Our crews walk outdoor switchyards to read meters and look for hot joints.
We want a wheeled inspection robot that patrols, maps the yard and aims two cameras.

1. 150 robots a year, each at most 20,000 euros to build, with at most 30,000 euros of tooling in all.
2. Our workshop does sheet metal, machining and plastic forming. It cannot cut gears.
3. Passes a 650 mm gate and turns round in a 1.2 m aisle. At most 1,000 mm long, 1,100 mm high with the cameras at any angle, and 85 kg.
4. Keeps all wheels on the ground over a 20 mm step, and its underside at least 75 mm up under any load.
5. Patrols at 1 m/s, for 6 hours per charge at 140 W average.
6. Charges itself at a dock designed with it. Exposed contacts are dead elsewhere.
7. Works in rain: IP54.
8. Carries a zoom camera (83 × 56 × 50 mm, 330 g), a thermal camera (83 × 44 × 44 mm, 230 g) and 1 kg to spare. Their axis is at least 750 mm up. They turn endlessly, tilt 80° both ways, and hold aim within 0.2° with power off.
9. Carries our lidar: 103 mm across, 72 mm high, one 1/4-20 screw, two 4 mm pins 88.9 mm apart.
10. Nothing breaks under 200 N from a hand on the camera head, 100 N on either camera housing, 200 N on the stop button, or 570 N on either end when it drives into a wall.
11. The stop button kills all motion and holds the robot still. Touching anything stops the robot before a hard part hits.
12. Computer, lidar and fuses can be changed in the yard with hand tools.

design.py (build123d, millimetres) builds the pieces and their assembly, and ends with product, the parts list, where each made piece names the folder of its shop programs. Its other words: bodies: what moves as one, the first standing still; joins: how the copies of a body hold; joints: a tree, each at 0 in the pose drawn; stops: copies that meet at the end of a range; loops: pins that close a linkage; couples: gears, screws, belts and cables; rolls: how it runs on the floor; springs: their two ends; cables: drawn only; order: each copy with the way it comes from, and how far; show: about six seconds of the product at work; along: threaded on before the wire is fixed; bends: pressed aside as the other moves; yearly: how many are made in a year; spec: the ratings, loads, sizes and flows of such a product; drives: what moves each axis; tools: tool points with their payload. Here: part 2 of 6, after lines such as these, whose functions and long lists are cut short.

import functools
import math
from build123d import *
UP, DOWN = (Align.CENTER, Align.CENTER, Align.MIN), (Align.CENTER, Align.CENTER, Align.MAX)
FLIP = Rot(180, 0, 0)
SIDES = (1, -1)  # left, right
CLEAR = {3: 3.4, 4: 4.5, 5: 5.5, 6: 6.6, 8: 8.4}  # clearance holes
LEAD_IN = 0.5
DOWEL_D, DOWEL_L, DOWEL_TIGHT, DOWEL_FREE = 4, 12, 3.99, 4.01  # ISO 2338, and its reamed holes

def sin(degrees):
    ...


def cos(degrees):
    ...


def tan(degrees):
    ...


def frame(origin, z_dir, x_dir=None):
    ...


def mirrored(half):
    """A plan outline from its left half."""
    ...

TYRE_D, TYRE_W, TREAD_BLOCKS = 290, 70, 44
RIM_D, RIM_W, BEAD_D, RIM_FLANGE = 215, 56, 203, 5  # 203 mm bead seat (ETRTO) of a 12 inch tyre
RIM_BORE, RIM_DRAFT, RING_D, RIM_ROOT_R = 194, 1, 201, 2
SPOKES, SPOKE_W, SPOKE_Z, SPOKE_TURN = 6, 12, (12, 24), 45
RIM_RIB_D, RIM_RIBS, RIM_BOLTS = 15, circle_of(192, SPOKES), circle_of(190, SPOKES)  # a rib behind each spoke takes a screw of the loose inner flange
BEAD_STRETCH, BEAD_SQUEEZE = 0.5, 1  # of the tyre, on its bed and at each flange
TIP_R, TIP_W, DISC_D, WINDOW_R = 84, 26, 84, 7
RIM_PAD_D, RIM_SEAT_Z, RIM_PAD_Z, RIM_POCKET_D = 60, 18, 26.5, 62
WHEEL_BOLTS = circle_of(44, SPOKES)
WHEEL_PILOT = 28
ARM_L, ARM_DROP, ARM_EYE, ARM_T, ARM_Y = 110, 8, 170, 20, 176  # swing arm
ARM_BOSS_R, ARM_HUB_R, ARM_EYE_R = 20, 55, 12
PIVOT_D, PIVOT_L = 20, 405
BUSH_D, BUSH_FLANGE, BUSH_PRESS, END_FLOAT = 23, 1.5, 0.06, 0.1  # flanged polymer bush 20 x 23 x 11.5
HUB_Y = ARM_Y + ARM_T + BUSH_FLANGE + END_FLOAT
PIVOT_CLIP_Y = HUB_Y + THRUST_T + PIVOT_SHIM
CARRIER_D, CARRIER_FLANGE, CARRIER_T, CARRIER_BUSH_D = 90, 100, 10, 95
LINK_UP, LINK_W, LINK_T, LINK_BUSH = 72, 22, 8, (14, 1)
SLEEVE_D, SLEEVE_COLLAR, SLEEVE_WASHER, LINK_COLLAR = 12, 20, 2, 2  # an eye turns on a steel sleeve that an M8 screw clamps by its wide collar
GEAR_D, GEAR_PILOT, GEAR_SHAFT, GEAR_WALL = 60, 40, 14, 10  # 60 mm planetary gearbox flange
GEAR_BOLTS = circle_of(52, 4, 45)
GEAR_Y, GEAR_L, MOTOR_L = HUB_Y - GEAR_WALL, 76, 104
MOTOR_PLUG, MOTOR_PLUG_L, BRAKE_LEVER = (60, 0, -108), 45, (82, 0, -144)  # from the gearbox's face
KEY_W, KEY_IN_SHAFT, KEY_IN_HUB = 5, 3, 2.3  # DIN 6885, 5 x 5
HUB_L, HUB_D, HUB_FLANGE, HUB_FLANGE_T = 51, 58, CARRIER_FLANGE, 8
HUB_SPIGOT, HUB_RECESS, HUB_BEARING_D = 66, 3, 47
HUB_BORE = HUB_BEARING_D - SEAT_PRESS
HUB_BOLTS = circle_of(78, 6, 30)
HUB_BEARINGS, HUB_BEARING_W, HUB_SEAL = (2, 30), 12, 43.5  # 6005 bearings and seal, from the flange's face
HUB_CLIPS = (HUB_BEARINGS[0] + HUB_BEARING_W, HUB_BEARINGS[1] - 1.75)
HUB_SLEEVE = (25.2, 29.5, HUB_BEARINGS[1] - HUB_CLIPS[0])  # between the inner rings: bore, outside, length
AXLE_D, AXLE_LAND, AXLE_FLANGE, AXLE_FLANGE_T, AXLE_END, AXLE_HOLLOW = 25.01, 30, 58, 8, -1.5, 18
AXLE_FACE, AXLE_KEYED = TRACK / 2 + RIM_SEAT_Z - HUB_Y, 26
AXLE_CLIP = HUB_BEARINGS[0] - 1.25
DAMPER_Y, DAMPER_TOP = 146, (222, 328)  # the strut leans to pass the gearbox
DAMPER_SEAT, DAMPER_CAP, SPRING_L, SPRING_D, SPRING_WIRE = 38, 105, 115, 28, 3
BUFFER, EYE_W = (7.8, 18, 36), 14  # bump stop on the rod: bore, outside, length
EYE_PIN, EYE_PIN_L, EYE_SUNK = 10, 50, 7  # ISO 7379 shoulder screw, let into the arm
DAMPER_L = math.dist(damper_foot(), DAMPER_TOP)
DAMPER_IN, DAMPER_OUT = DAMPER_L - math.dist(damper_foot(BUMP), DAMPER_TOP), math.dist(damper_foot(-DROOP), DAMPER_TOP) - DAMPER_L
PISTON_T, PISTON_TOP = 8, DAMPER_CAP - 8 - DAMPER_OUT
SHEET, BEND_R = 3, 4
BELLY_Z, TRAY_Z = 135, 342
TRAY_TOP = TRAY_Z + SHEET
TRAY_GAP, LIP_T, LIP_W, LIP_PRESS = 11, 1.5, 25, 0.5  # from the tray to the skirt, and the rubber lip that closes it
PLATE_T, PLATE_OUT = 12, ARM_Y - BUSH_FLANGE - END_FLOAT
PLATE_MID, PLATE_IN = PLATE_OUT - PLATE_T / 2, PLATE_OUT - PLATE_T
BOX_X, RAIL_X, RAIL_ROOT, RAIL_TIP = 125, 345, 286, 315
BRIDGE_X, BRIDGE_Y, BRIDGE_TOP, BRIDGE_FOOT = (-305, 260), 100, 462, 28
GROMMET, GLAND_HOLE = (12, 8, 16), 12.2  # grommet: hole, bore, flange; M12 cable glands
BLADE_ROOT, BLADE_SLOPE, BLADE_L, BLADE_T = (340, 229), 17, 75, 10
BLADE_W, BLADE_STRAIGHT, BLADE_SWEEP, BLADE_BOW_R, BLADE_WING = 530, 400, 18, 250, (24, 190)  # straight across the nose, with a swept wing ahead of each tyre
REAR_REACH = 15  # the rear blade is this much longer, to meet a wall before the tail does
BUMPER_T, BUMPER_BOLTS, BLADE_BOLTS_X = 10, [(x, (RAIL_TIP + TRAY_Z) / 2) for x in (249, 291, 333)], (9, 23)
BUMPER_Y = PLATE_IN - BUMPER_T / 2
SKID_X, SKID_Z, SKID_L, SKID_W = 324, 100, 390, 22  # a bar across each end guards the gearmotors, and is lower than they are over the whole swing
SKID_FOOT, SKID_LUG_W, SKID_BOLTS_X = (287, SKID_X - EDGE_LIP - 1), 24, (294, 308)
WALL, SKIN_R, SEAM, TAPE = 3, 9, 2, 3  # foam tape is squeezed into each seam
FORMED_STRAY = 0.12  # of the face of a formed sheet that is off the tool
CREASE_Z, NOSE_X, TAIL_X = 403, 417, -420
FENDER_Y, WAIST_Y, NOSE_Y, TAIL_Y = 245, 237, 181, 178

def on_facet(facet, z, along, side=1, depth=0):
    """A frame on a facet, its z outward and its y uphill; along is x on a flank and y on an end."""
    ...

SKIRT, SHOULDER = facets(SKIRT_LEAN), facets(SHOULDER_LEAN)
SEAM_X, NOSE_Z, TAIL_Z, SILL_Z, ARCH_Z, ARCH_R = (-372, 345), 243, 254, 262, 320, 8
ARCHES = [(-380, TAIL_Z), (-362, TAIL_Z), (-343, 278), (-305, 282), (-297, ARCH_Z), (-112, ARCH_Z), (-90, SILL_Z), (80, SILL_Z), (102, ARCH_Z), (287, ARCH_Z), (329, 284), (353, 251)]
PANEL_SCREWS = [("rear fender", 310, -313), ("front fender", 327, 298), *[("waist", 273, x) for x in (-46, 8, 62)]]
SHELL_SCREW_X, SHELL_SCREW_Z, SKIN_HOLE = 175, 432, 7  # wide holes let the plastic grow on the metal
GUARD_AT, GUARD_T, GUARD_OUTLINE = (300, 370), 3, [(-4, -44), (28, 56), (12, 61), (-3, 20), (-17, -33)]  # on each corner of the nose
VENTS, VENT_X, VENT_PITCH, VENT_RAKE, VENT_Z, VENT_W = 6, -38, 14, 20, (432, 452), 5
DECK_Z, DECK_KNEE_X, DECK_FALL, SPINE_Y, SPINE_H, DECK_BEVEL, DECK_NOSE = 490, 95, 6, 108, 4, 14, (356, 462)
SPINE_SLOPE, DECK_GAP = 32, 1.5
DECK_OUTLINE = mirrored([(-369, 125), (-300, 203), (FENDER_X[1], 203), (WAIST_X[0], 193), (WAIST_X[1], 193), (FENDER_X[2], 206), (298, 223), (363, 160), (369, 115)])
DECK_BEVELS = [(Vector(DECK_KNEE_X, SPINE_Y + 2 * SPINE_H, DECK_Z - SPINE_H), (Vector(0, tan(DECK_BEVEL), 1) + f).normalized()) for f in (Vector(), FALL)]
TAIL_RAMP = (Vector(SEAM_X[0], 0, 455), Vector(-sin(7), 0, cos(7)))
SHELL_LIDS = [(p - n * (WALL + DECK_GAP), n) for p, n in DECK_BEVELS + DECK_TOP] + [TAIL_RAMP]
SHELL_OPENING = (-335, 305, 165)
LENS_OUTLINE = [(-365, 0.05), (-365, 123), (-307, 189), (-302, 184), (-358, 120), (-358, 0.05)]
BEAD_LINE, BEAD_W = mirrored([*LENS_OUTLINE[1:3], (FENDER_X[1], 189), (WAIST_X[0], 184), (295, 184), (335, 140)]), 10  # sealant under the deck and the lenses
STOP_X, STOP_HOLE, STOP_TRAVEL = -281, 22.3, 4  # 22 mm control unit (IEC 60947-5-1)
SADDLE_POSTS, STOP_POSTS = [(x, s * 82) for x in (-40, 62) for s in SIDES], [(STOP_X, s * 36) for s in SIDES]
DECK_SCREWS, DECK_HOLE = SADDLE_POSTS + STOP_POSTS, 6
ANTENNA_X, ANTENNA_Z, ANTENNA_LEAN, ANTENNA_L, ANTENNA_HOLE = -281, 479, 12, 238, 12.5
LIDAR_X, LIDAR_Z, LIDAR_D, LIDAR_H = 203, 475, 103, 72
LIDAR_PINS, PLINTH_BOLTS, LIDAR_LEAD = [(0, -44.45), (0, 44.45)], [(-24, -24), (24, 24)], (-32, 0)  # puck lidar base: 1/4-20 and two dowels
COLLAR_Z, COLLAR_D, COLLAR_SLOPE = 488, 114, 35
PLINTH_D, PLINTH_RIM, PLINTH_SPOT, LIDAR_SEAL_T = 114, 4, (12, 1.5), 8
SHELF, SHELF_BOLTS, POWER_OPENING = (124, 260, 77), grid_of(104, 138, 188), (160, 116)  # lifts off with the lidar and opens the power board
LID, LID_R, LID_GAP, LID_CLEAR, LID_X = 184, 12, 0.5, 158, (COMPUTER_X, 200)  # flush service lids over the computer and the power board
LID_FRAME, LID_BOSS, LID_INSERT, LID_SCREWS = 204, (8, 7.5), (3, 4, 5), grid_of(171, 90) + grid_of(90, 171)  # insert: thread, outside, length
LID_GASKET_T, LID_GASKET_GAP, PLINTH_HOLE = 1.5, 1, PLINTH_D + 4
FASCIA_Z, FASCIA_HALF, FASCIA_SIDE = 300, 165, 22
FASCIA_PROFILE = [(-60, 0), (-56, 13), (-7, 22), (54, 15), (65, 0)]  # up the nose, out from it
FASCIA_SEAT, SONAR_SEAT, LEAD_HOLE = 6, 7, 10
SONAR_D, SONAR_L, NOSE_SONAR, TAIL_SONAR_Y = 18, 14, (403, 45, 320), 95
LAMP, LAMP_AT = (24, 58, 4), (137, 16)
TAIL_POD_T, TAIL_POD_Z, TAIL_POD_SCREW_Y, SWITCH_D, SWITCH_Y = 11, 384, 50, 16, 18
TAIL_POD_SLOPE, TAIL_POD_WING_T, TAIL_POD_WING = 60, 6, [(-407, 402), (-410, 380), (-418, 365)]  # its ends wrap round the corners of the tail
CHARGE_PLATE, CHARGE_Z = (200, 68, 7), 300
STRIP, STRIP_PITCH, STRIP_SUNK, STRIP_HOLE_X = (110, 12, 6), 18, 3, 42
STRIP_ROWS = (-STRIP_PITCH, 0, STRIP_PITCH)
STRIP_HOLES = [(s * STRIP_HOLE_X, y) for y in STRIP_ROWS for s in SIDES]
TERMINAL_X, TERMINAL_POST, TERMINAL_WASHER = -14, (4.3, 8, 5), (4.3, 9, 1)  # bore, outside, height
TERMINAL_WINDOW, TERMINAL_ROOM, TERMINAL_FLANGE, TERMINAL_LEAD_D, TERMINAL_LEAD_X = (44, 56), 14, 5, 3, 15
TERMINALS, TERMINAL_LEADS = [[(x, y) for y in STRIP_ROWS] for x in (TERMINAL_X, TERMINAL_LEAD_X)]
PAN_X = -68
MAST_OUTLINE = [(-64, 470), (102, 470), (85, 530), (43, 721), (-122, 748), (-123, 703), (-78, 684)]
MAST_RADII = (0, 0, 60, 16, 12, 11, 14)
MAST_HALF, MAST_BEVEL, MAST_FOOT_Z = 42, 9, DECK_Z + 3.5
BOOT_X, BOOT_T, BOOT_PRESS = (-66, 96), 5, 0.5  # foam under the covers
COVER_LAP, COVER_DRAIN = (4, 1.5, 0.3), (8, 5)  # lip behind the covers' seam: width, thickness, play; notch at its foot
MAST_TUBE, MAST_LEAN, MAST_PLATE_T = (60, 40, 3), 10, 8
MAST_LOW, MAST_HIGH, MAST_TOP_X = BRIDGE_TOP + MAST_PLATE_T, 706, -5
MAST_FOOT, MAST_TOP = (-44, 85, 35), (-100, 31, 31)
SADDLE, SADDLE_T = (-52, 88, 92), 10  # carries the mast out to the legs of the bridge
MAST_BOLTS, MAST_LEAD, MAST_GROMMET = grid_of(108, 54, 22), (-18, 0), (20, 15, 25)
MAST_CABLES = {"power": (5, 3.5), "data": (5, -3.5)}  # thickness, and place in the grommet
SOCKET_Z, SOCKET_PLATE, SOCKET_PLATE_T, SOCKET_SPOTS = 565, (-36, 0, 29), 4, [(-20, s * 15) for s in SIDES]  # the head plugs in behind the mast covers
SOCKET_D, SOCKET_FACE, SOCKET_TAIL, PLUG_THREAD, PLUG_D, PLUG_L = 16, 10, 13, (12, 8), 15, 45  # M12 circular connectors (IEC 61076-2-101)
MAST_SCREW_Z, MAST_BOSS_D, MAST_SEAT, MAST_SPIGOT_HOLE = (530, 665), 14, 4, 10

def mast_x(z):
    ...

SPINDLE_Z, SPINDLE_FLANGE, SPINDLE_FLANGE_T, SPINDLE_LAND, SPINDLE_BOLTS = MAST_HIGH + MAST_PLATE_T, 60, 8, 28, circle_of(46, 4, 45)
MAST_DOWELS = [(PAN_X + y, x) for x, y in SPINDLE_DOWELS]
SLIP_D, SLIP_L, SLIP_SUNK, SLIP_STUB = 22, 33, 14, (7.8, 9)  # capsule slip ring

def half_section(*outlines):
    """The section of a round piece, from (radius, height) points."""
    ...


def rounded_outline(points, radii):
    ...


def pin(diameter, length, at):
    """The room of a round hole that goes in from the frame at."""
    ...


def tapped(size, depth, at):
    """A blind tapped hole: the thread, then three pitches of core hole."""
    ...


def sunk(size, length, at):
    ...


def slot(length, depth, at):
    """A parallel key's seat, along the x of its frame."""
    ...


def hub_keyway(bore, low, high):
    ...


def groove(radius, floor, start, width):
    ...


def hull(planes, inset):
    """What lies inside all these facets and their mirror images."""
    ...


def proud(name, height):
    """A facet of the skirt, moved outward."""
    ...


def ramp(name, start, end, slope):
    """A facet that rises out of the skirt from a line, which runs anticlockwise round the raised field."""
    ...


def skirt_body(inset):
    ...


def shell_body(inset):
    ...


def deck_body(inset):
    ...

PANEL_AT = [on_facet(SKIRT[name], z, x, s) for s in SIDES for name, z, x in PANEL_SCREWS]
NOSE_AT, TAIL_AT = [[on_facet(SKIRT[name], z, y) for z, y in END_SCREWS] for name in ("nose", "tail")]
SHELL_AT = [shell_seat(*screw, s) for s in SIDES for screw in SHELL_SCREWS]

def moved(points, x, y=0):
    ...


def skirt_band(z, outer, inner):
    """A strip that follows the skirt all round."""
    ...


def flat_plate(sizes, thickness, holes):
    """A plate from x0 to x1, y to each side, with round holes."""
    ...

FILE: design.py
SADDLE_TAPS, GROMMET_ROOM = [*[(6, p) for p in MAST_BOLTS], *[(5, p) for p in SADDLE_POSTS]], (MAST_GROMMET[2] + 2, MAST_LEAD)


def make_mast_saddle():
    return flat_plate(SADDLE, SADDLE_T, [GROMMET_ROOM, *SADDLE_TAPS])


def make_lidar_shelf():
    return flat_plate(SHELF, SHEET, [(14, (LIDAR_X, 0)), (GROMMET[0], *moved([LIDAR_LEAD], LIDAR_X)), *[(CLEAR[5], p) for p in SHELF_BOLTS + moved(PLINTH_BOLTS, LIDAR_X)]])


BLADE_AT = Pos(BLADE_ROOT[0], 0, BLADE_ROOT[1]) * Rot(0, BLADE_SLOPE, 0) * Pos(0, 0, -BLADE_T)
BLADES = [Rot(0, 0, turn) * BLADE_AT for turn in (0, 180)]  # front, rear
BLADE_BOLTS = [(x, s * BUMPER_Y) for s in SIDES for x in BLADE_BOLTS_X]


def on_blade(x):
    return BLADE_ROOT[0] + x * cos(BLADE_SLOPE), BLADE_ROOT[1] - x * sin(BLADE_SLOPE)


HANGER_BACK = [(237, TRAY_Z), (237, RAIL_TIP), (303, RAIL_TIP), *[(x, SKID_Z + BLADE_T) for x in SKID_FOOT]]
BUMPER_OUTLINE = [*HANGER_BACK, on_blade(-8), on_blade(38), (377, 227), (335, 265), (344, TRAY_Z)]
HANGER_TAPS = [(5, 12, frame((x, SKID_Z + BLADE_T, BUMPER_T / 2), (0, -1, 0))) for x in SKID_BOLTS_X]
BUMPER_TAPS = [(5, 12, frame((*on_blade(x), BUMPER_T / 2), (-sin(BLADE_SLOPE), -cos(BLADE_SLOPE), 0))) for x in BLADE_BOLTS_X] + HANGER_TAPS
SKID_BOLTS = [(x, s * BUMPER_Y) for s in SIDES for x in SKID_BOLTS_X]


def bumper_arm_outline():
    return rounded_outline(BUMPER_OUTLINE, (2, 4, 6, 2, 2, 5, 2, 4, 15, 2))


def make_bumper_arm():
    with BuildPart() as arm:
        extrude(bumper_arm_outline(), BUMPER_T)
        add([tapped(*hole) for hole in BUMPER_TAPS] + [pin(CLEAR[6], BUMPER_T, Pos(*p, BUMPER_T)) for p in BUMPER_BOLTS], mode=Mode.SUBTRACT)
    return arm.part


def motor_guard_outline():
    back, (inner, outer) = SKID_X - SKID_W, [BUMPER_Y - s * SKID_LUG_W / 2 for s in SIDES]
    return rounded_outline(mirrored([(SKID_X, SKID_L / 2), (back, SKID_L / 2), (back, outer), (SKID_FOOT[0] - 2, outer), (SKID_FOOT[0] - 2, inner), (back, inner)]), 5)


def make_motor_guard():
    with BuildPart() as guard:
        extrude(motor_guard_outline(), BLADE_T, dir=(0, 0, 1))
        add([sunk(5, BLADE_T, Pos(*p) * FLIP) for p in SKID_BOLTS], mode=Mode.SUBTRACT)
    return guard.part


def blade_front(y):
    return BLADE_L - max(0, abs(y) - BLADE_STRAIGHT / 2) * tan(BLADE_SWEEP), y


def blade_outline(reach=0):
    (x, y), radii = BLADE_WING, (BLADE_BOW_R, 2, 4, 8, 4)
    front = moved([blade_front(BLADE_STRAIGHT / 2), blade_front(BLADE_W / 2)], reach)
    return rounded_outline(mirrored([*front, (x, BLADE_W / 2), (x, y), (0, y)]), radii + radii[::-1])


def bumper_blade(reach):
    with BuildPart() as blade:
        extrude(blade_outline(reach), BLADE_T, dir=(0, 0, 1))
        add([sunk(5, BLADE_T, Pos(*p) * FLIP) for p in BLADE_BOLTS], mode=Mode.SUBTRACT)
    return blade.part


def make_bumper_blade():
    return bumper_blade(0)


def make_rear_blade():
    return bumper_blade(REAR_REACH)


PLINTH_H = LIDAR_Z - BRIDGE_TOP - SHEET
PLINTH_TOP = PLINTH_H + PLINTH_RIM
PLINTH_OUT = [(PLINTH_D / 2 - LEAD_IN, 0), (PLINTH_D / 2, LEAD_IN), (PLINTH_D / 2, PLINTH_TOP)]
PLINTH_IN = [(LIDAR_D / 2 + 0.3 + LEAD_IN, PLINTH_TOP), (LIDAR_D / 2 + 0.3, PLINTH_TOP - LEAD_IN), (LIDAR_D / 2 + 0.3, PLINTH_H)]


def make_lidar_plinth():
    with BuildPart() as plinth:
        revolve(half_section([(0, 0)], PLINTH_OUT, PLINTH_IN, [(0, PLINTH_H)]), Axis.Z)
        for points, d in (([(0, 0)], 6.8), ([LIDAR_LEAD], GROMMET[2] + 1), (PLINTH_BOLTS, 5), (LIDAR_PINS, DOWEL_TIGHT)):
            add([pin(d, PLINTH_H, Pos(*p, PLINTH_H)) for p in points], mode=Mode.SUBTRACT)
        add(pin(*PLINTH_SPOT, FLIP), mode=Mode.SUBTRACT)  # seat of the lidar's screw
    return plinth.part


def make_lidar_seal():
    """Grips the lidar, and is squeezed between the plinth and the collar on the front lid."""
    return make_ring(LIDAR_D - 1, PLINTH_D - 1, LIDAR_SEAL_T)


# ---- Running gear pieces
PIVOT_CLIP = (19, 1.3)  # DIN 471 groove
PIVOT_HALF = [*groove(PIVOT_D / 2, PIVOT_CLIP[0] / 2, PIVOT_CLIP_Y - 0.05, PIVOT_CLIP[1]), (PIVOT_D / 2, PIVOT_L / 2 - LEAD_IN), (PIVOT_D / 2 - LEAD_IN, PIVOT_L / 2)]


def make_pivot_shaft():
    with BuildPart() as shaft:
        revolve(half_section([(0, -PIVOT_L / 2)], [(r, -z) for r, z in PIVOT_HALF[::-1]], PIVOT_HALF, [(0, PIVOT_L / 2)]), Axis.Z)
    return shaft.part


def lever_outline(*lobes):
    """Round lobes (x, radius) along a line, joined by their tangents."""
    with BuildSketch() as outline:
        for (a, p), (b, q) in zip(lobes, lobes[1:]):
            tilt = math.degrees(math.asin((p - q) / (b - a)))
            Polygon(*mirrored([(b + q * sin(tilt), q * cos(tilt)), (a + p * sin(tilt), p * cos(tilt))]), align=None)
        for x, radius in lobes:
            with Locations((x, 0)):
                Circle(radius)
    return outline.sketch


def swing_arm_outline():
    return lever_outline((0, ARM_BOSS_R), (ARM_L, ARM_HUB_R), (ARM_EYE, ARM_EYE_R))


ARM_BORES, EYE_SEAT = [(BUSH_D, (0, 0)), (CARRIER_BUSH_D, (ARM_L, 0))], EYE_PIN + 0.02


def make_swing_arm():
    with BuildPart() as arm:
        extrude(swing_arm_outline(), ARM_T)
        for d, p in ARM_BORES:
            with Locations(Pos(*p, ARM_T), Pos(*p) * FLIP):
                CounterSinkHole(d / 2, d / 2 + LEAD_IN, counter_sink_angle=90)
        add([pin(8, ARM_T, Pos(ARM_EYE, 0, ARM_T)), pin(EYE_SEAT, EYE_SUNK, Pos(ARM_EYE, 0) * FLIP)], mode=Mode.SUBTRACT)
    return arm.part


CARRIER_Y, CARRIER_JOURNAL = PLATE_OUT - CARRIER_T, CARRIER_D - 0.06
CARRIER_H, CARRIER_BORES = HUB_Y - CARRIER_Y, {"gearbox": GEAR_D + 1, "pilot": GEAR_PILOT + 0.04}


def carrier_outline():
    return lever_outline((0, CARRIER_FLANGE / 2), (LINK_UP, ARM_EYE_R))


def make_drive_carrier():
    with BuildPart() as carrier:
        Cylinder(CARRIER_JOURNAL / 2, CARRIER_H, align=UP)
        chamfer(carrier.edges().sort_by(Axis.Z)[-1], LEAD_IN)
        extrude(carrier_outline(), CARRIER_T)
        with Locations((0, 0, CARRIER_H)):
            CounterBoreHole(CARRIER_BORES["pilot"] / 2, HUB_SPIGOT / 2, HUB_RECESS)
        add([pin(CARRIER_BORES["gearbox"], CARRIER_H - GEAR_WALL, FLIP), pin(8, CARRIER_T, Pos(LINK_UP, 0, CARRIER_T))], mode=Mode.SUBTRACT)
        add([tapped(6, 14, Pos(*p, CARRIER_H)) for p in HUB_BOLTS] + [sunk(5, GEAR_WALL, Pos(*p, CARRIER_H - HUB_RECESS)) for p in GEAR_BOLTS], mode=Mode.SUBTRACT)
    return carrier.part


def link_outline():
    return lever_outline((0, LINK_W / 2), (ARM_L, LINK_W / 2))


def make_torque_link():
    with BuildPart() as link:
        extrude(link_outline(), LINK_T)
        with Locations(FLIP, Pos(ARM_L, 0) * FLIP):
            CounterSinkHole(LINK_BUSH[0] / 2, LINK_BUSH[0] / 2 + LEAD_IN, counter_sink_angle=90)
    return link.part


def sleeve_profile(collar, eye):
    """The outside of a sleeve for an eye of this width."""
    top = collar + eye + 2 * END_FLOAT
    return [(SLEEVE_COLLAR / 2, 0), (SLEEVE_COLLAR / 2, collar), (SLEEVE_D / 2, collar), (SLEEVE_D / 2, top - 0.3), (SLEEVE_D / 2 - 0.3, top)]


LINK_SLEEVE, DAMPER_SLEEVE = sleeve_profile(LINK_COLLAR, LINK_T + LINK_BUSH[1]), sleeve_profile(PLATE_IN - DAMPER_Y - EYE_W / 2 - END_FLOAT, EYE_W)


def eye_sleeve(profile):
    with BuildPart() as sleeve:
        revolve(half_section(profile, [(CLEAR[8] / 2, profile[-1][1]), (CLEAR[8] / 2, 0)]), Axis.Z)
    return sleeve.part


def make_link_sleeve():
    return eye_sleeve(LINK_SLEEVE)


def make_damper_sleeve():
    return eye_sleeve(DAMPER_SLEEVE)


def make_hub_sleeve():
    """Backs up the outer bearing's inner ring while the axle is pressed in."""
    return make_ring(*HUB_SLEEVE)


HUB_LOW, HUB_GROOVE = 0.5 - HUB_RECESS, (49.5, 1.85)  # DIN 472 groove
HUB_OUT = [(HUB_SPIGOT / 2 - 0.02 - LEAD_IN, HUB_LOW), (HUB_SPIGOT / 2 - 0.02, HUB_LOW + LEAD_IN), (HUB_SPIGOT / 2 - 0.02, 0), (HUB_FLANGE / 2, 0), (HUB_FLANGE / 2, HUB_FLANGE_T - 1),
           (HUB_FLANGE / 2 - 1, HUB_FLANGE_T), (HUB_D / 2 + 1, HUB_FLANGE_T), (HUB_D / 2, HUB_FLANGE_T + 1), (HUB_D / 2, HUB_L - 1), (HUB_D / 2 - 1, HUB_L)]
HUB_IN = [(HUB_BORE / 2 + LEAD_IN, HUB_LOW), (HUB_BORE / 2, HUB_LOW + LEAD_IN), (HUB_BORE / 2, HUB_L - LEAD_IN), (HUB_BORE / 2 + LEAD_IN, HUB_L)]
HUB_GROOVES = (HUB_CLIPS[0], HUB_CLIPS[1] - 0.1)


def make_hub():
    with BuildPart() as hub:
        revolve(half_section(HUB_OUT, HUB_IN[::-1]), Axis.Z)
        add([pin(HUB_GROOVE[0], HUB_GROOVE[1], Pos(0, 0, z) * FLIP) for z in HUB_GROOVES], mode=Mode.SUBTRACT)
        with Locations(*HUB_BOLTS):
            Hole(CLEAR[6] / 2)
    return hub.part


AXLE_SHOULDER, AXLE_TOP, AXLE_GROOVE = HUB_BEARINGS[1] + HUB_BEARING_W, AXLE_FACE + 3, (23.9, 1.3)  # DIN 471 groove
AXLE_BORE = GEAR_SHAFT + 0.02
AXLE_OUT = [(AXLE_D / 2 - LEAD_IN, AXLE_END), (AXLE_D / 2, AXLE_END + LEAD_IN), (AXLE_D / 2, AXLE_SHOULDER), (AXLE_LAND / 2 - 0.6, AXLE_SHOULDER), (AXLE_LAND / 2, AXLE_SHOULDER + 1.5),
            (AXLE_LAND / 2, AXLE_FACE - AXLE_FLANGE_T), (AXLE_FLANGE / 2, AXLE_FACE - AXLE_FLANGE_T), (AXLE_FLANGE / 2, AXLE_FACE - LEAD_IN), (AXLE_FLANGE / 2 - LEAD_IN, AXLE_FACE),
            (WHEEL_PILOT / 2 - 0.03, AXLE_FACE), (WHEEL_PILOT / 2 - 0.03, AXLE_TOP - LEAD_IN), (WHEEL_PILOT / 2 - 0.03 - LEAD_IN, AXLE_TOP)]
AXLE_IN = [(AXLE_BORE / 2 + LEAD_IN, AXLE_END), (AXLE_BORE / 2, AXLE_END + LEAD_IN), (AXLE_BORE / 2, AXLE_KEYED), (AXLE_HOLLOW / 2 + 0.5, AXLE_KEYED), (AXLE_HOLLOW / 2 + 0.5, AXLE_TOP)]


def make_axle():
    with BuildPart() as axle:
        revolve(half_section(AXLE_OUT, AXLE_IN[::-1]), Axis.Z)
        revolve(half_section(groove(AXLE_D, AXLE_GROOVE[0] / 2, AXLE_CLIP - 0.05, AXLE_GROOVE[1])), Axis.Z, mode=Mode.SUBTRACT)
        add(hub_keyway(GEAR_SHAFT, AXLE_END, AXLE_KEYED), mode=Mode.SUBTRACT)
        with Locations(*WHEEL_BOLTS):
            Hole(6 / 2)
    return axle.part


def rim_window():
    """The opening between two spokes."""
    with BuildSketch() as window:
        Circle(RIM_BORE / 2 - 0.5)
        Circle(DISC_D / 2, mode=Mode.SUBTRACT)
        Polygon((0, 0), (RIM_D, 0), (RIM_D * cos(360 / SPOKES), RIM_D * sin(360 / SPOKES)), align=None, mode=Mode.INTERSECT)
        with PolarLocations(0, SPOKES):
            Polygon(*mirrored([(RIM_D / 2, TIP_W / 2 + 8), (TIP_R - 2, SPOKE_W / 2), (0, SPOKE_W / 2)]), align=None, mode=Mode.SUBTRACT)
        fillet(window.vertices(), WINDOW_R)
    return window.sketch


def flat_at(part, height):
    return max((f for f in part.faces().filter_by(Plane.XY) if abs(f.center().Z - height) < 1e-3), key=lambda f: f.area)


def rim_face(diameter):
    """The raised ring and spoke tips."""
    with BuildSketch() as face:
        Circle(diameter / 2)
        Circle(RING_D / 2, mode=Mode.SUBTRACT)
        with PolarLocations(0, SPOKES):
            Polygon(*mirrored([(RING_D / 2, TIP_W / 2), (TIP_R + 2, 2)]), align=None)
        fillet(face.vertices().filter_by(lambda v: math.hypot(v.X, v.Y) < RING_D / 2 + 0.1), 2.5)
    return face.sketch


RIM_BACK = RIM_FLANGE - RIM_W / 2
RIM_OUT = [(BEAD_D / 2 - 1, RIM_BACK), (BEAD_D / 2, RIM_BACK + 2), (BEAD_D / 2, -RIM_BACK), (RIM_D / 2, -RIM_BACK), (RIM_D / 2, SPOKE_Z[1])]
RIM_HUB_IN = [(RIM_POCKET_D / 2, SPOKE_Z[0]), (RIM_POCKET_D / 2, RIM_SEAT_Z), (WHEEL_PILOT / 2 + LEAD_IN, RIM_SEAT_Z), (WHEEL_PILOT / 2, RIM_SEAT_Z + LEAD_IN), (WHEEL_PILOT / 2, RIM_SEAT_Z + 4)]
RIM_TAPS = [(5, 13, Pos(*p, RIM_BACK) * FLIP) for p in RIM_BOLTS]


def rim_ribs(back):
    length = SPOKE_Z[0] - back
    return [Solid.make_cone(RIM_RIB_D / 2, RIM_RIB_D / 2 - length * tan(1.5), length, Plane(Pos(*p, SPOKE_Z[0]) * FLIP)) for p in RIM_RIBS]


def make_rim():
    """The tyre slides on from the inner side, and the rim ring clamps its beads."""
    with BuildPart() as rim:
        revolve(half_section([(RIM_BORE / 2, SPOKE_Z[0]), (RIM_BORE / 2 + RIM_DRAFT, RIM_BACK)], RIM_OUT,
                             [(RIM_PAD_D / 2, SPOKE_Z[1]), (RIM_PAD_D / 2, RIM_PAD_Z), (0, RIM_PAD_Z), (0, RIM_HUB_IN[-1][1])], RIM_HUB_IN[::-1]), Axis.Z)
        with BuildSketch(Plane.XY.offset(SPOKE_Z[1])):
            add(rim_face(RIM_D))
        extrude(amount=RIM_W / 2 - SPOKE_Z[1])
        fillet(flat_at(rim.part, SPOKE_Z[1]).edges(), RIM_ROOT_R)
        window = rim_window()
        with BuildSketch(Plane.XY.offset(SPOKE_Z[0])):
            with PolarLocations(0, SPOKES):
                add(window)
        extrude(amount=SPOKE_Z[1] - SPOKE_Z[0], mode=Mode.SUBTRACT)
        with Locations(*WHEEL_BOLTS):
            Hole(CLEAR[6] / 2)
        add([rib & pin(BEAD_D - 3, RIM_W, Pos(0, 0, SPOKE_Z[0])) for rib in rim_ribs(RIM_BACK)])
        add([tapped(*hole) for hole in RIM_TAPS], mode=Mode.SUBTRACT)
    return rim.part


def rim_ring_outline():
    with BuildSketch() as outline:
        Circle(RIM_D / 2)
        Circle(RIM_BORE / 2, mode=Mode.SUBTRACT)
        with Locations(*RIM_BOLTS):
            Circle(9)
        fillet([v for v in outline.vertices() if abs(math.hypot(v.X, v.Y) - RIM_BORE / 2) < 0.01], 3)
    return outline.sketch


def make_rim_ring():
    with BuildPart() as ring:
        extrude(rim_ring_outline(), RIM_FLANGE)
        add([sunk(5, RIM_FLANGE, Pos(*p, RIM_FLANGE)) for p in RIM_BOLTS], mode=Mode.SUBTRACT)
    return ring.part


def make_tyre():
    bore, bead, crown = BEAD_D / 2 - BEAD_STRETCH, BEAD_SQUEEZE - RIM_BACK, TYRE_D / 2
    with BuildPart() as tyre:
        with BuildSketch(Plane.XZ):
            with BuildLine():
                for s in SIDES:
                    Polyline((bore, 0), (bore, s * bead), (RIM_D / 2 + 0.3, s * bead), (RIM_D / 2 + 0.3, s * RIM_W / 2))
                    ThreePointArc((RIM_D / 2 + 0.3, s * RIM_W / 2), (crown - 22, s * TYRE_W / 2), (crown - 5, s * 25))
                ThreePointArc((crown - 5, 25), (crown, 0), (crown - 5, -25))
            make_face()
            with Locations((crown, 9), (crown, -9)):
                Rectangle(7, 4, mode=Mode.SUBTRACT)
        revolve(axis=Axis.Z)
        with PolarLocations(crown - 2, TREAD_BLOCKS):
            with Locations(*[Pos(0, 0, s * 25) * Rot(0, -s * 20, 0) for s in SIDES]):
                Box(12, 4, 20, mode=Mode.SUBTRACT)
    return tyre.part


def make_gearmotor():
    with BuildPart() as unit:
        Cylinder(GEAR_PILOT / 2, 3, align=UP)
        Cylinder(GEAR_D / 2, GEAR_L, align=DOWN)
        for top, length, corner in ((GEAR_L - 12, 20, 4), (GEAR_L + 8, 46, 7), (GEAR_L + 54, 28, 5), (GEAR_L + 82, MOTOR_L - 82, 12)):  # adapter, motor, brake, encoder
            with BuildSketch(Plane.XY.offset(-top)):
                RectangleRounded(GEAR_D + 0.4, GEAR_D + 0.4, corner)
            extrude(amount=-length)
        add(pin(18, MOTOR_PLUG[0] - GEAR_D / 2, frame(MOTOR_PLUG, (1, 0, 0))))  # angled M17 hybrid socket
        add(pin(22, MOTOR_PLUG_L + 11, Pos(MOTOR_PLUG) * Pos(0, 0, MOTOR_PLUG_L)))  # its plug
        add(pin(6, BRAKE_LEVER[0] - GEAR_D / 2, frame(BRAKE_LEVER, (1, 0, 0))) + pin(14, 22, frame(BRAKE_LEVER, (1, 0, 0))))  # latches the brake open; drawn fixed
        add([pin(GEAR_SHAFT + 0.1, 24, Pos(0, 0, 3)), pin(30.1, 6.1, Pos(0, 0, -21))] + [pin(5, 12, Pos(*p)) for p in GEAR_BOLTS], mode=Mode.SUBTRACT)
    return unit.part


def make_gearmotor_shaft():
    with BuildPart() as shaft:
        with Locations((0, 0, 30)):
            Cylinder(GEAR_SHAFT / 2, 57, align=DOWN)
        chamfer(shaft.edges().sort_by(Axis.Z)[-1], LEAD_IN)
        with Locations((0, 0, -21.05)):
            Cylinder(15, 6, align=DOWN)  # planet carrier
        add(slot(20, KEY_W, frame((GEAR_SHAFT / 2 - KEY_IN_SHAFT, 0, 18), (1, 0, 0), (0, 0, 1))))
    return shaft.part


def damper_eye(height):
    with BuildPart() as eye:
        with Locations(Pos(0, 0, height) * Rot(90, 0, 0)):
            Cylinder(10, EYE_W)
    return eye.part


def make_damper_body():
    with BuildPart() as body:
        revolve(half_section([(0, 7), (5, 7), (10, 16), (10, DAMPER_SEAT - 5), (15, DAMPER_SEAT - 5), (15, DAMPER_SEAT), (10.5, DAMPER_SEAT), (10.5, DAMPER_CAP), (4.03, DAMPER_CAP),
                              (4.03, PISTON_TOP + DAMPER_OUT), (8, PISTON_TOP + DAMPER_OUT), (8, PISTON_TOP - PISTON_T - DAMPER_IN), (0, PISTON_TOP - PISTON_T - DAMPER_IN)]), Axis.Z)
        add(damper_eye(0))
        add(pin(15, EYE_PIN_L - EYE_SUNK - 0.3, frame((0, ARM_Y - DAMPER_Y - 0.15, 0), (0, 1, 0))))  # mounting sleeve
        add(pin(EYE_PIN + 0.05, 100, Pos(0, 50) * Rot(-90, 0, 0)), mode=Mode.SUBTRACT)
    return body.part


SPRING_TOP = DAMPER_SEAT + SPRING_L


def make_damper_rod():
    with BuildPart() as rod:
        revolve(half_section([(0, PISTON_TOP - PISTON_T), (7.97, PISTON_TOP - PISTON_T), (7.97, PISTON_TOP), (4, PISTON_TOP), (4, SPRING_TOP - 3), (3, SPRING_TOP - 3), (3, SPRING_TOP + 7), (0, SPRING_TOP + 7)]), Axis.Z)
    return rod.part


def make_damper_eye():
    with BuildPart() as eye:
        revolve(half_section([(3, SPRING_TOP - 3), (10.5, SPRING_TOP - 3), (10.5, SPRING_TOP), (14.5, SPRING_TOP), (14.5, SPRING_TOP + 4), (6, SPRING_TOP + 7), (5, DAMPER_L - 7), (0, DAMPER_L - 7),
                              (0, SPRING_TOP + 9), (3, SPRING_TOP + 9)]), Axis.Z)
        add(damper_eye(DAMPER_L))
        add(pin(SLEEVE_D + 0.05, 100, Pos(0, 50, DAMPER_L) * Rot(-90, 0, 0)), mode=Mode.SUBTRACT)
    return eye.part


def make_coil_spring():
    return make_ring(SPRING_D - 2 * SPRING_WIRE, SPRING_D, SPRING_L)


# ---- Skin pieces
def skirt_slice(x0, x1, y0, z0):
    with BuildPart() as panel:
        add(skirt_body(0))
        add(skirt_body(WALL), mode=Mode.SUBTRACT)
        with Locations((x0, y0, z0)):
            Box(x1 - x0, 600, CREASE_Z - SEAM / 2 - z0, align=Align.MIN, mode=Mode.INTERSECT)
    return panel.part


def arch_outline():
    """What is trimmed off the lower edge of a side panel."""
    return rounded_outline([(ARCHES[-1][0], 200), *ARCHES[::-1], (ARCHES[0][0], 200)], (0, 0, *[ARCH_R] * (len(ARCHES) - 2), 0, 0))


def make_side_panel_left():
    with BuildPart() as panel:
        add(skirt_slice(*SEAM_X, 100, TAIL_Z - 1))
        with BuildSketch(Plane.XZ):
            add(arch_outline())
        extrude(amount=300, both=True, mode=Mode.SUBTRACT)
        add([pin(SKIN_HOLE, 2 * WALL, at * Pos(0, 0, 1)) for at in PANEL_AT[:len(PANEL_SCREWS)]], mode=Mode.SUBTRACT)
    return panel.part


def make_side_panel_right():
    with BuildPart() as panel:
        add(mirror(make_side_panel_left(), Plane.XZ, mode=Mode.PRIVATE))
    return panel.part


FASCIA_AT, TAIL_POD_AT, CHARGE_AT = [on_facet(SKIRT[name], z, 0) * Pos(0, 0, FORMED_STRAY / 2) for name, z in (("nose", FASCIA_Z), ("tail", TAIL_POD_Z), ("tail", CHARGE_Z))]
TAIL_SONAR_AT = [TAIL_POD_AT * Pos(s * TAIL_SONAR_Y, 0) for s in SIDES]
TAIL_POD_SCREW_AT = [TAIL_POD_AT * Pos(s * TAIL_POD_SCREW_Y, 0) for s in SIDES]
SWITCH_AT = [TAIL_POD_AT * Pos(s * SWITCH_Y, 0) for s in SIDES]  # power, reset
NOSE_HOLES = [(CLEAR[5], at) for at in NOSE_AT] + [(LEAD_HOLE, at) for s in SIDES for at in (on_facet(SKIRT["nose"], NOSE_SONAR[2], s * NOSE_SONAR[1]), FASCIA_AT * Pos(s * (LAMP_AT[0] - 6), LAMP_AT[1]))]
TAIL_HOLES = [(CLEAR[5], at) for at in TAIL_AT] + [(SONAR_D + 1, at) for at in TAIL_SONAR_AT] + [(CLEAR[3], at) for at in TAIL_POD_SCREW_AT]
TAIL_HOLES += [*[(SWITCH_D + 0.5, at) for at in SWITCH_AT], *[(STRIP[1] + 2, CHARGE_AT * Pos(*p)) for p in STRIP_HOLES]]


def make_nose_panel():
    with BuildPart() as panel:
        add(skirt_slice(SEAM_X[1] + SEAM, 500, -300, NOSE_Z))
        add([pin(d, 2 * WALL, at * Pos(0, 0, 1)) for d, at in NOSE_HOLES], mode=Mode.SUBTRACT)
    return panel.part


def terminal_window():
    """Routed along x."""
    with BuildSketch(Plane(CHARGE_AT.position, (0, 1, 0), (1, 0, 0))) as window:
        RectangleRounded(TERMINAL_WINDOW[0], TERMINAL_WINDOW[1] - 2, 5)
    return window.sketch


def make_tail_panel():
    with BuildPart() as panel:
        add(skirt_slice(-500, SEAM_X[0] - SEAM, -300, TAIL_Z))
        add([pin(d, 2 * WALL, at * Pos(0, 0, 1)) for d, at in TAIL_HOLES], mode=Mode.SUBTRACT)
        extrude(terminal_window(), 15, both=True, mode=Mode.SUBTRACT)
    return panel.part


VENT_AT = [on_facet(SHOULDER["waist"], sum(VENT_Z) / 2, VENT_X + (VENT_RAKE + (VENTS - 1) * VENT_PITCH) / 2, s) for s in SIDES]
VENT_LINES = [[on_facet(SHOULDER["waist"], z, VENT_X + k * VENT_PITCH + rake, s).position for z, rake in zip(VENT_Z, (0, VENT_RAKE))] for s in SIDES for k in range(VENTS)]

def shell_opening():
    x0, x1, y = SHELL_OPENING
    return rounded_outline(mirrored([(x1, y), (x0 + 40, y), (x0, y - 45)]), 15)


def make_upper_shell():
    with BuildPart() as shell:
        add(shell_body(0))
        add(shell_body(WALL), mode=Mode.SUBTRACT)
        split(bisect_by=Plane.XY.offset(CREASE_Z + SEAM / 2))
        with BuildSketch(Plane.XY.offset(CREASE_Z)):
            add(shell_opening())
            for low, high in VENT_LINES:
                SlotCenterPoint(((low.X + high.X) / 2, (low.Y + high.Y) / 2), (high.X, high.Y), VENT_W)
        extrude(amount=100, mode=Mode.SUBTRACT)
        add([pin(SKIN_HOLE, 2 * WALL, at * Pos(0, 0, 1)) for at in SHELL_AT], mode=Mode.SUBTRACT)
    return shell.part


def make_crease_tape():
    with BuildPart() as tape:
        extrude(skirt_band(CREASE_Z, 1 - WALL, 1 - WALL + TAPE), TAPE / 2, both=True)
    return tape.part


SEAM_TAPE_L = CREASE_Z - TAPE / 2 - TRAY_TOP - LIP_T


def seam_tape_at(name, x, side):
    low, high = [on_facet(SKIRT[name], z, x, side, 0.75 * WALL).position for z in (TRAY_TOP + LIP_T, CREASE_Z)]
    return frame(low, high - low, (1, 0, 0))


ANTENNA_AT = on_facet(DECK_BEVELS[0], ANTENNA_Z, ANTENNA_X, -1)
DECK_HOLES = [(STOP_HOLE, (STOP_X, 0)), *[(DECK_HOLE, p) for p in DECK_SCREWS]]


def deck_outline():
    return rounded_outline(DECK_OUTLINE[::-1], 12)


def mast_opening():
    return rounded_outline(mirrored([(MAST_FOOT[1] + 2, MAST_FOOT[2] + 2), (MAST_FOOT[0] - 2, MAST_FOOT[2] + 2)]), 9)


def lid_opening(x):
    with BuildSketch() as opening:
        with Locations((x, 0)):
            RectangleRounded(LID + 2 * LID_GAP, LID + 2 * LID_GAP, LID_R + LID_GAP)
    return opening.sketch


def make_deck():
    """Deck, tail lenses and upper shell are bonded into one tight hood. It stays on for service, which goes through its two lids."""
    with BuildPart() as deck:
        add(deck_body(0))
        add(deck_body(WALL), mode=Mode.SUBTRACT)
        with BuildSketch(Plane.XY.offset(CREASE_Z)):
            add(deck_outline())
            add([mast_opening(), *map(lid_opening, LID_X)], mode=Mode.SUBTRACT)
            for d, p in DECK_HOLES:
                with Locations(p):
                    Circle(d / 2, mode=Mode.SUBTRACT)
        extrude(amount=100, mode=Mode.INTERSECT)
        add(pin(ANTENNA_HOLE, 2 * WALL, ANTENNA_AT * Pos(0, 0, 1)), mode=Mode.SUBTRACT)
    return deck.part


LIDS = [Pos(x, 0, DECK_Z - (x - DECK_KNEE_X) * tan(fall)) * Rot(0, fall, 0) * Pos(0, 0, -WALL) for x, fall in zip(LID_X, (0, DECK_FALL))]  # on the underside of the deck
PLINTH_HOLE_AT = (LIDAR_X - LID_X[1], 0)


def make_lid_frame():
    """Bonded under the deck. The lid comes down on its bosses, whose holes are blind, and squeezes the gasket between them by a third."""
    with BuildPart() as rim:
        with BuildSketch():
            RectangleRounded(LID_FRAME, LID_FRAME, LID_R + (LID_FRAME - LID) / 2)
            RectangleRounded(LID_CLEAR, LID_CLEAR, 4, mode=Mode.SUBTRACT)
        extrude(amount=-WALL - LID_GASKET_GAP)
        with BuildSketch():
            RectangleRounded(LID_CLEAR + 2 * WALL, LID_CLEAR + 2 * WALL, 4 + WALL)
            RectangleRounded(LID_CLEAR, LID_CLEAR, 4, mode=Mode.SUBTRACT)
        extrude(amount=1 - LID_BOSS[1])  # rib
        extrude(lid_opening(0), -LID_GASKET_GAP, mode=Mode.SUBTRACT)
        with Locations(*LID_SCREWS):
            Cylinder(LID_BOSS[0] / 2, LID_BOSS[1], align=DOWN)
            Hole(LID_INSERT[1] / 2, LID_INSERT[2] + 1)  # for heat-set inserts
    return rim.part


def make_lid_gasket():
    with BuildSketch() as band:
        RectangleRounded(LID, LID, LID_R)
        RectangleRounded(LID_CLEAR, LID_CLEAR, 4, mode=Mode.SUBTRACT)
    return gasket(band.sketch, LID_SCREWS, LID_BOSS[0], LID_GASKET_T)


def service_lid(plinth):
    with BuildPart() as lid:
        with BuildSketch():
            RectangleRounded(LID, LID, LID_R)
            if plinth:
                with Locations(PLINTH_HOLE_AT):
                    Circle(PLINTH_HOLE / 2, mode=Mode.SUBTRACT)
        extrude(amount=WALL)
        add([sunk(3, WALL, Pos(*p, WALL)) for p in LID_SCREWS], mode=Mode.SUBTRACT)
    return lid.part


def make_rear_lid():
    return service_lid(False)


def make_front_lid():
    return service_lid(True)


def make_lidar_collar():
    """Bonded on the front lid, and lifted over the lidar with it."""
    top, bore, deep = COLLAR_Z - LIDAR_Z, LIDAR_D / 2 + 2, 25
    with BuildPart() as collar:
        with BuildSketch(Plane.XZ):
            add(rounded_outline([(bore, top), (bore, top - WALL), (PLINTH_D / 2, top - WALL), (PLINTH_HOLE / 2, top - 2 * WALL), (PLINTH_HOLE / 2, top - deep),
                                 (COLLAR_D / 2 + deep / tan(COLLAR_SLOPE), top - deep), (COLLAR_D / 2, top)], (0, 0, 0, 0, 0, 0, SKIN_R)))
        revolve(axis=Axis.Z)
        split(bisect_by=Plane(Pos(-LIDAR_X, 0, -LIDAR_Z) * LIDS[1] * Pos(0, 0, WALL)))
    return collar.part


def make_deck_seal():
    """One closed bead of sealant on the shell, as it is pressed flat by the deck and, at the tail, by the lenses."""
    lens_foot = Plane(TAIL_RAMP[0] + TAIL_RAMP[1] * DECK_GAP, z_dir=TAIL_RAMP[1])
    with BuildPart() as lens_room:
        with BuildSketch(Plane.XY.offset(CREASE_Z)):
            Polygon(*mirrored([LENS_OUTLINE[4], LENS_OUTLINE[3], LENS_OUTLINE[2], (LENS_OUTLINE[2][0], FENDER_Y), (TAIL_X, FENDER_Y)]), align=None)
            with Locations((LENS_OUTLINE[2][0] - BEAD_W, 0)):
                Rectangle(100, 2 * FENDER_Y, align=(Align.MAX, Align.CENTER))
        extrude(amount=100)
        split(bisect_by=lens_foot)
    with BuildPart() as bead:
        with BuildSketch(Plane.XY.offset(CREASE_Z)):
            Polygon(*BEAD_LINE[::-1], align=None)
            offset(amount=-BEAD_W, kind=Kind.INTERSECTION, mode=Mode.SUBTRACT)
        extrude(amount=100)
        add(deck_body(WALL), mode=Mode.INTERSECT)
        add([hull(SHELL_LIDS, 0), lens_room.part], mode=Mode.SUBTRACT)
    return bead.part


def make_tail_lens_left():
    with BuildPart() as lens:
        with BuildSketch(Plane.XY.offset(CREASE_Z)):
            Polygon(*LENS_OUTLINE[::-1], align=None)
        extrude(amount=100)
        add(deck_body(WALL + 0.1), mode=Mode.INTERSECT)
        split(bisect_by=Plane(TAIL_RAMP[0] + TAIL_RAMP[1] * DECK_GAP, z_dir=TAIL_RAMP[1]))
    return lens.part


def make_tail_lens_right():
    with BuildPart() as lens:
        add(mirror(make_tail_lens_left(), Plane.XZ, mode=Mode.PRIVATE))
    return lens.part


def fascia_body(inset):
    with BuildPart() as body:
        with BuildSketch(Plane.YZ):
            Polygon(*FASCIA_PROFILE[::-1], (FASCIA_PROFILE[0][0], -10), (FASCIA_PROFILE[-1][0], -10), align=None)
            if inset:
                offset(amount=-inset, kind=Kind.INTERSECTION)
        extrude(amount=FASCIA_HALF + 10, both=True)
        for s in SIDES:
            normal = Vector(s * sin(FASCIA_SIDE), 0, cos(FASCIA_SIDE))
            split(bisect_by=Plane(Vector(s * FASCIA_HALF, 0, 2) - normal * inset, z_dir=normal), keep=Keep.BOTTOM)
        Box(2 * (FASCIA_HALF - inset), 200, 50, align=UP, mode=Mode.INTERSECT)
    return body.part


NOSE_SONAR_AT = [frame((NOSE_SONAR[0], s * NOSE_SONAR[1], NOSE_SONAR[2]), (1, 0, 0)) for s in SIDES]
LAMP_FRAMES = [Pos(s * LAMP_AT[0], LAMP_AT[1], 2 + (FASCIA_HALF - LAMP_AT[0]) * tan(FASCIA_SIDE)) * Rot(0, s * FASCIA_SIDE, 0) * Pos(0, 0, -LAMP[2]) for s in SIDES]


def make_fascia():
    screws, sonars = [[FASCIA_AT.inverse() * at for at in places] for places in (NOSE_AT, NOSE_SONAR_AT)]
    with BuildPart() as fascia:
        add(fascia_body(0))
        add(fascia_body(2.5), mode=Mode.SUBTRACT)
        add([pin(16, 30, at * FLIP) for at in screws] + [pin(SONAR_D + 6, 25, at * Pos(0, 0, 13)) for at in sonars])
        with Locations(*LAMP_FRAMES):
            Box(LAMP[0] + 5, LAMP[1] + 5, 2 * LAMP[2] - 2)
        add(fascia_body(0), mode=Mode.INTERSECT)
        with Locations(*LAMP_FRAMES):
            Box(LAMP[0] + 0.6, LAMP[1] + 0.6, 10, align=UP, mode=Mode.SUBTRACT)
            Cylinder(3, 9, mode=Mode.SUBTRACT)
        add([pin(CLEAR[5], 30, at * FLIP) + pin(11, 30, at * Pos(0, 0, FASCIA_SEAT) * FLIP) for at in screws], mode=Mode.SUBTRACT)
        add([pin(SONAR_D + 0.2, 20, at * Pos(0, 0, SONAR_SEAT)) + pin(SONAR_D + 3.4, 10, at * Pos(0, 0, SONAR_SEAT) * FLIP) for at in sonars], mode=Mode.SUBTRACT)
    return fascia.part


def make_corner_guard():
    with BuildPart() as guard:
        extrude(rounded_outline(GUARD_OUTLINE, 3), GUARD_T)
    return guard.part


def make_tail_pod():
    (_, top), (_, foot) = TAIL_POD_WING[0], TAIL_POD_WING[-1]
    wing = [(TAIL_X, top), *TAIL_POD_WING, (TAIL_X, foot)]
    rim = [("tail", (0, top), (TAIL_Y, top)), *[("tail corner", a, b) for a, b in zip(wing, wing[1:])], ("tail", (TAIL_Y, foot), (0, foot))]
    body = hull([proud("tail", TAIL_POD_T + FORMED_STRAY / 2), proud("tail corner", TAIL_POD_WING_T), *[ramp(*line, TAIL_POD_SLOPE) for line in rim]], 0)
    with BuildPart() as pod:
        add(TAIL_POD_AT.inverse() * body)
        split(bisect_by=Plane.XY.offset(-25))
        add(TAIL_POD_AT.inverse() * skirt_body(-FORMED_STRAY / 2), mode=Mode.SUBTRACT)
        add([pin(d + 0.2, TAIL_POD_T, Pos(s * y, 0, TAIL_POD_T)) for d, y in ((SONAR_D, TAIL_SONAR_Y), (SWITCH_D, SWITCH_Y)) for s in SIDES], mode=Mode.SUBTRACT)
        add([pin(2.2, 8.5, Pos(s * TAIL_POD_SCREW_Y, 0) * FLIP) for s in SIDES], mode=Mode.SUBTRACT)
    return pod.part


CHARGE_BOLTS = [tuple((CHARGE_AT.inverse() * at).position)[:2] for at in TAIL_AT]
STRIP_TAPS, TERMINAL_HOLE = [(x, 0) for x in (-STRIP_HOLE_X, TERMINAL_X, STRIP_HOLE_X)], TERMINAL_POST[1] + 0.5


def strip_pocket():
    with BuildSketch() as pocket:
        RectangleRounded(STRIP[0] + 0.6, STRIP[1] + 0.6, 4.3)
    return pocket.sketch


def make_charging_plate():
    with BuildPart() as plate:
        with BuildSketch():
            RectangleRounded(*CHARGE_PLATE[:2], 6)
        extrude(amount=CHARGE_PLATE[2])
        pocket = strip_pocket()
        with BuildSketch(Plane.XY.offset(CHARGE_PLATE[2])):
            with Locations(*[(0, y) for y in STRIP_ROWS]):
                add(pocket)
        extrude(amount=-STRIP_SUNK, mode=Mode.SUBTRACT)
        with Locations(*STRIP_HOLES):
            Hole(CLEAR[4] / 2)
        with Locations(*TERMINALS):
            Hole(TERMINAL_HOLE / 2)
        add([sunk(5, CHARGE_PLATE[2], Pos(*p, CHARGE_PLATE[2])) for p in CHARGE_BOLTS], mode=Mode.SUBTRACT)
    return plate.part


def strip_outline():
    with BuildSketch() as outline:
        RectangleRounded(*STRIP[:2], 4)
    return outline.sketch


def make_charging_strip():
    with BuildPart() as strip:
        extrude(strip_outline(), STRIP[2])
        with Locations(*STRIP_TAPS):
            Hole(4 / 2)
    return strip.part


def make_terminal_cover():
    """Bonded inside the tail panel, it keeps the wheels' spray off the charging lugs."""
    wide, high = TERMINAL_WINDOW
    with BuildPart() as cover:
        for margin, height in ((TERMINAL_FLANGE, 2), (2, TERMINAL_ROOM + SHEET)):
            with BuildSketch():
                RectangleRounded(wide + 2 * margin, high + 2 * margin, 4 + margin)
            extrude(amount=height)
        with BuildSketch():
            RectangleRounded(wide, high, 4)
        extrude(amount=TERMINAL_ROOM, mode=Mode.SUBTRACT)
        with Locations(*TERMINAL_LEADS):
            Hole(TERMINAL_LEAD_D / 2 + 0.15)
        with Locations((0, high / 2, 0)):
            Box(4, 3 * TERMINAL_FLANGE, 2, align=UP, mode=Mode.SUBTRACT)  # drain, at its lower edge
    return cover.part


# ---- Mast pieces
MAST_TUBE_L = (MAST_HIGH - MAST_LOW) / cos(MAST_LEAN)
MAST_TUBE_AT = Pos(mast_x(MAST_LOW), 0, MAST_LOW) * Rot(0, -MAST_LEAN, 0)
MAST_TUBE_HOLES = [(z - MAST_LOW) / cos(MAST_LEAN) for z in MAST_SCREW_Z]
SOCKET_PLATE_AT = MAST_TUBE_AT * Pos(-MAST_TUBE[0] / 2, 0, (SOCKET_Z - MAST_LOW) / cos(MAST_LEAN))
SOCKETS = [SOCKET_PLATE_AT * Pos(*p) for p in SOCKET_SPOTS]  # power, data


def make_mast_tube():
    wide, deep, wall = MAST_TUBE
    level = (sin(MAST_LEAN), 0, cos(MAST_LEAN))
    with BuildPart() as tube:
        with BuildSketch(Plane.XY.offset(-20)):
            RectangleRounded(wide, deep, 1.5 * wall)
            RectangleRounded(wide - 2 * wall, deep - 2 * wall, 0.5 * wall, mode=Mode.SUBTRACT)
        extrude(amount=MAST_TUBE_L + 40)
        split(bisect_by=Plane((0, 0, 0), z_dir=level))
        split(bisect_by=Plane((0, 0, MAST_TUBE_L), z_dir=level), keep=Keep.BOTTOM)
        add([pin(MAST_SPIGOT_HOLE, deep, frame((0, deep / 2, z), (0, 1, 0))) for z in MAST_TUBE_HOLES], mode=Mode.SUBTRACT)
    return tube.part


def make_mast_foot():
    return flat_plate(MAST_FOOT, MAST_PLATE_T, [GROMMET_ROOM, *[(CLEAR[6], p) for p in MAST_BOLTS]])


def make_mast_top():
    return flat_plate(MAST_TOP, MAST_PLATE_T, [(SLIP_D + 0.3, (PAN_X, 0)), *[(CLEAR[5], p) for p in moved(SPINDLE_BOLTS, PAN_X)], *[(DOWEL_TIGHT, p) for p in MAST_DOWELS]])


def make_socket_plate():
    return flat_plate(SOCKET_PLATE, SOCKET_PLATE_T, [(SOCKET_D + 0.2, p) for p in SOCKET_SPOTS])


def make_mast_boot():
    """One half. The pair grips the tube and both cables, and closes the opening in the deck."""
    (x0, x1), (wide, deep, wall) = BOOT_X, MAST_TUBE
    with BuildPart() as boot:
        with BuildSketch():
            Polygon((x0, -BOOT_PRESS), (x1, -BOOT_PRESS), (x1, MAST_HALF - MAST_BEVEL), (x1 - MAST_BEVEL, MAST_HALF), (x0 + MAST_BEVEL, MAST_HALF), (x0, MAST_HALF - MAST_BEVEL), align=None)
            with Locations((mast_x(DECK_Z + BOOT_T / 2), 0)):
                RectangleRounded(wide, deep - 1, 1.5 * wall, mode=Mode.SUBTRACT)
            for d, x in MAST_CABLES.values():
                with Locations((MAST_LEAD[0] + x, -d / 2)):
                    SlotOverall(2 * d, d, rotation=90, mode=Mode.SUBTRACT)
        extrude(amount=BOOT_T)
    return boot.part


@functools.cache
def mast_body(inset):
    with BuildPart() as body:
        with BuildSketch(Plane.XZ):
            add(rounded_outline(MAST_OUTLINE, MAST_RADII))
            if inset:
                offset(amount=-inset, kind=Kind.INTERSECTION)
        extrude(amount=MAST_HALF - inset, both=True)
        chamfer([e for f in body.faces().filter_by(Axis.Y) for e in f.edges()], MAST_BEVEL - 0.6 * inset)
    return body.part


def cover_lap():
    width, thickness, play = COVER_LAP
    outline = rounded_outline(MAST_OUTLINE, MAST_RADII)
    root, tongue, inside = [offset(outline, -inset, kind=Kind.INTERSECTION, mode=Mode.PRIVATE) for inset in (WALL / 2, WALL + play, WALL + play + thickness)]
    with BuildPart() as lap:
        for outside, start in ((root, 0.15), (tongue, -width)):
            with BuildSketch(Plane.XZ.offset(-width)):
                add(outside)
                add(inside, mode=Mode.SUBTRACT)
            extrude(amount=width - start, dir=(0, -1, 0))
    return lap.part
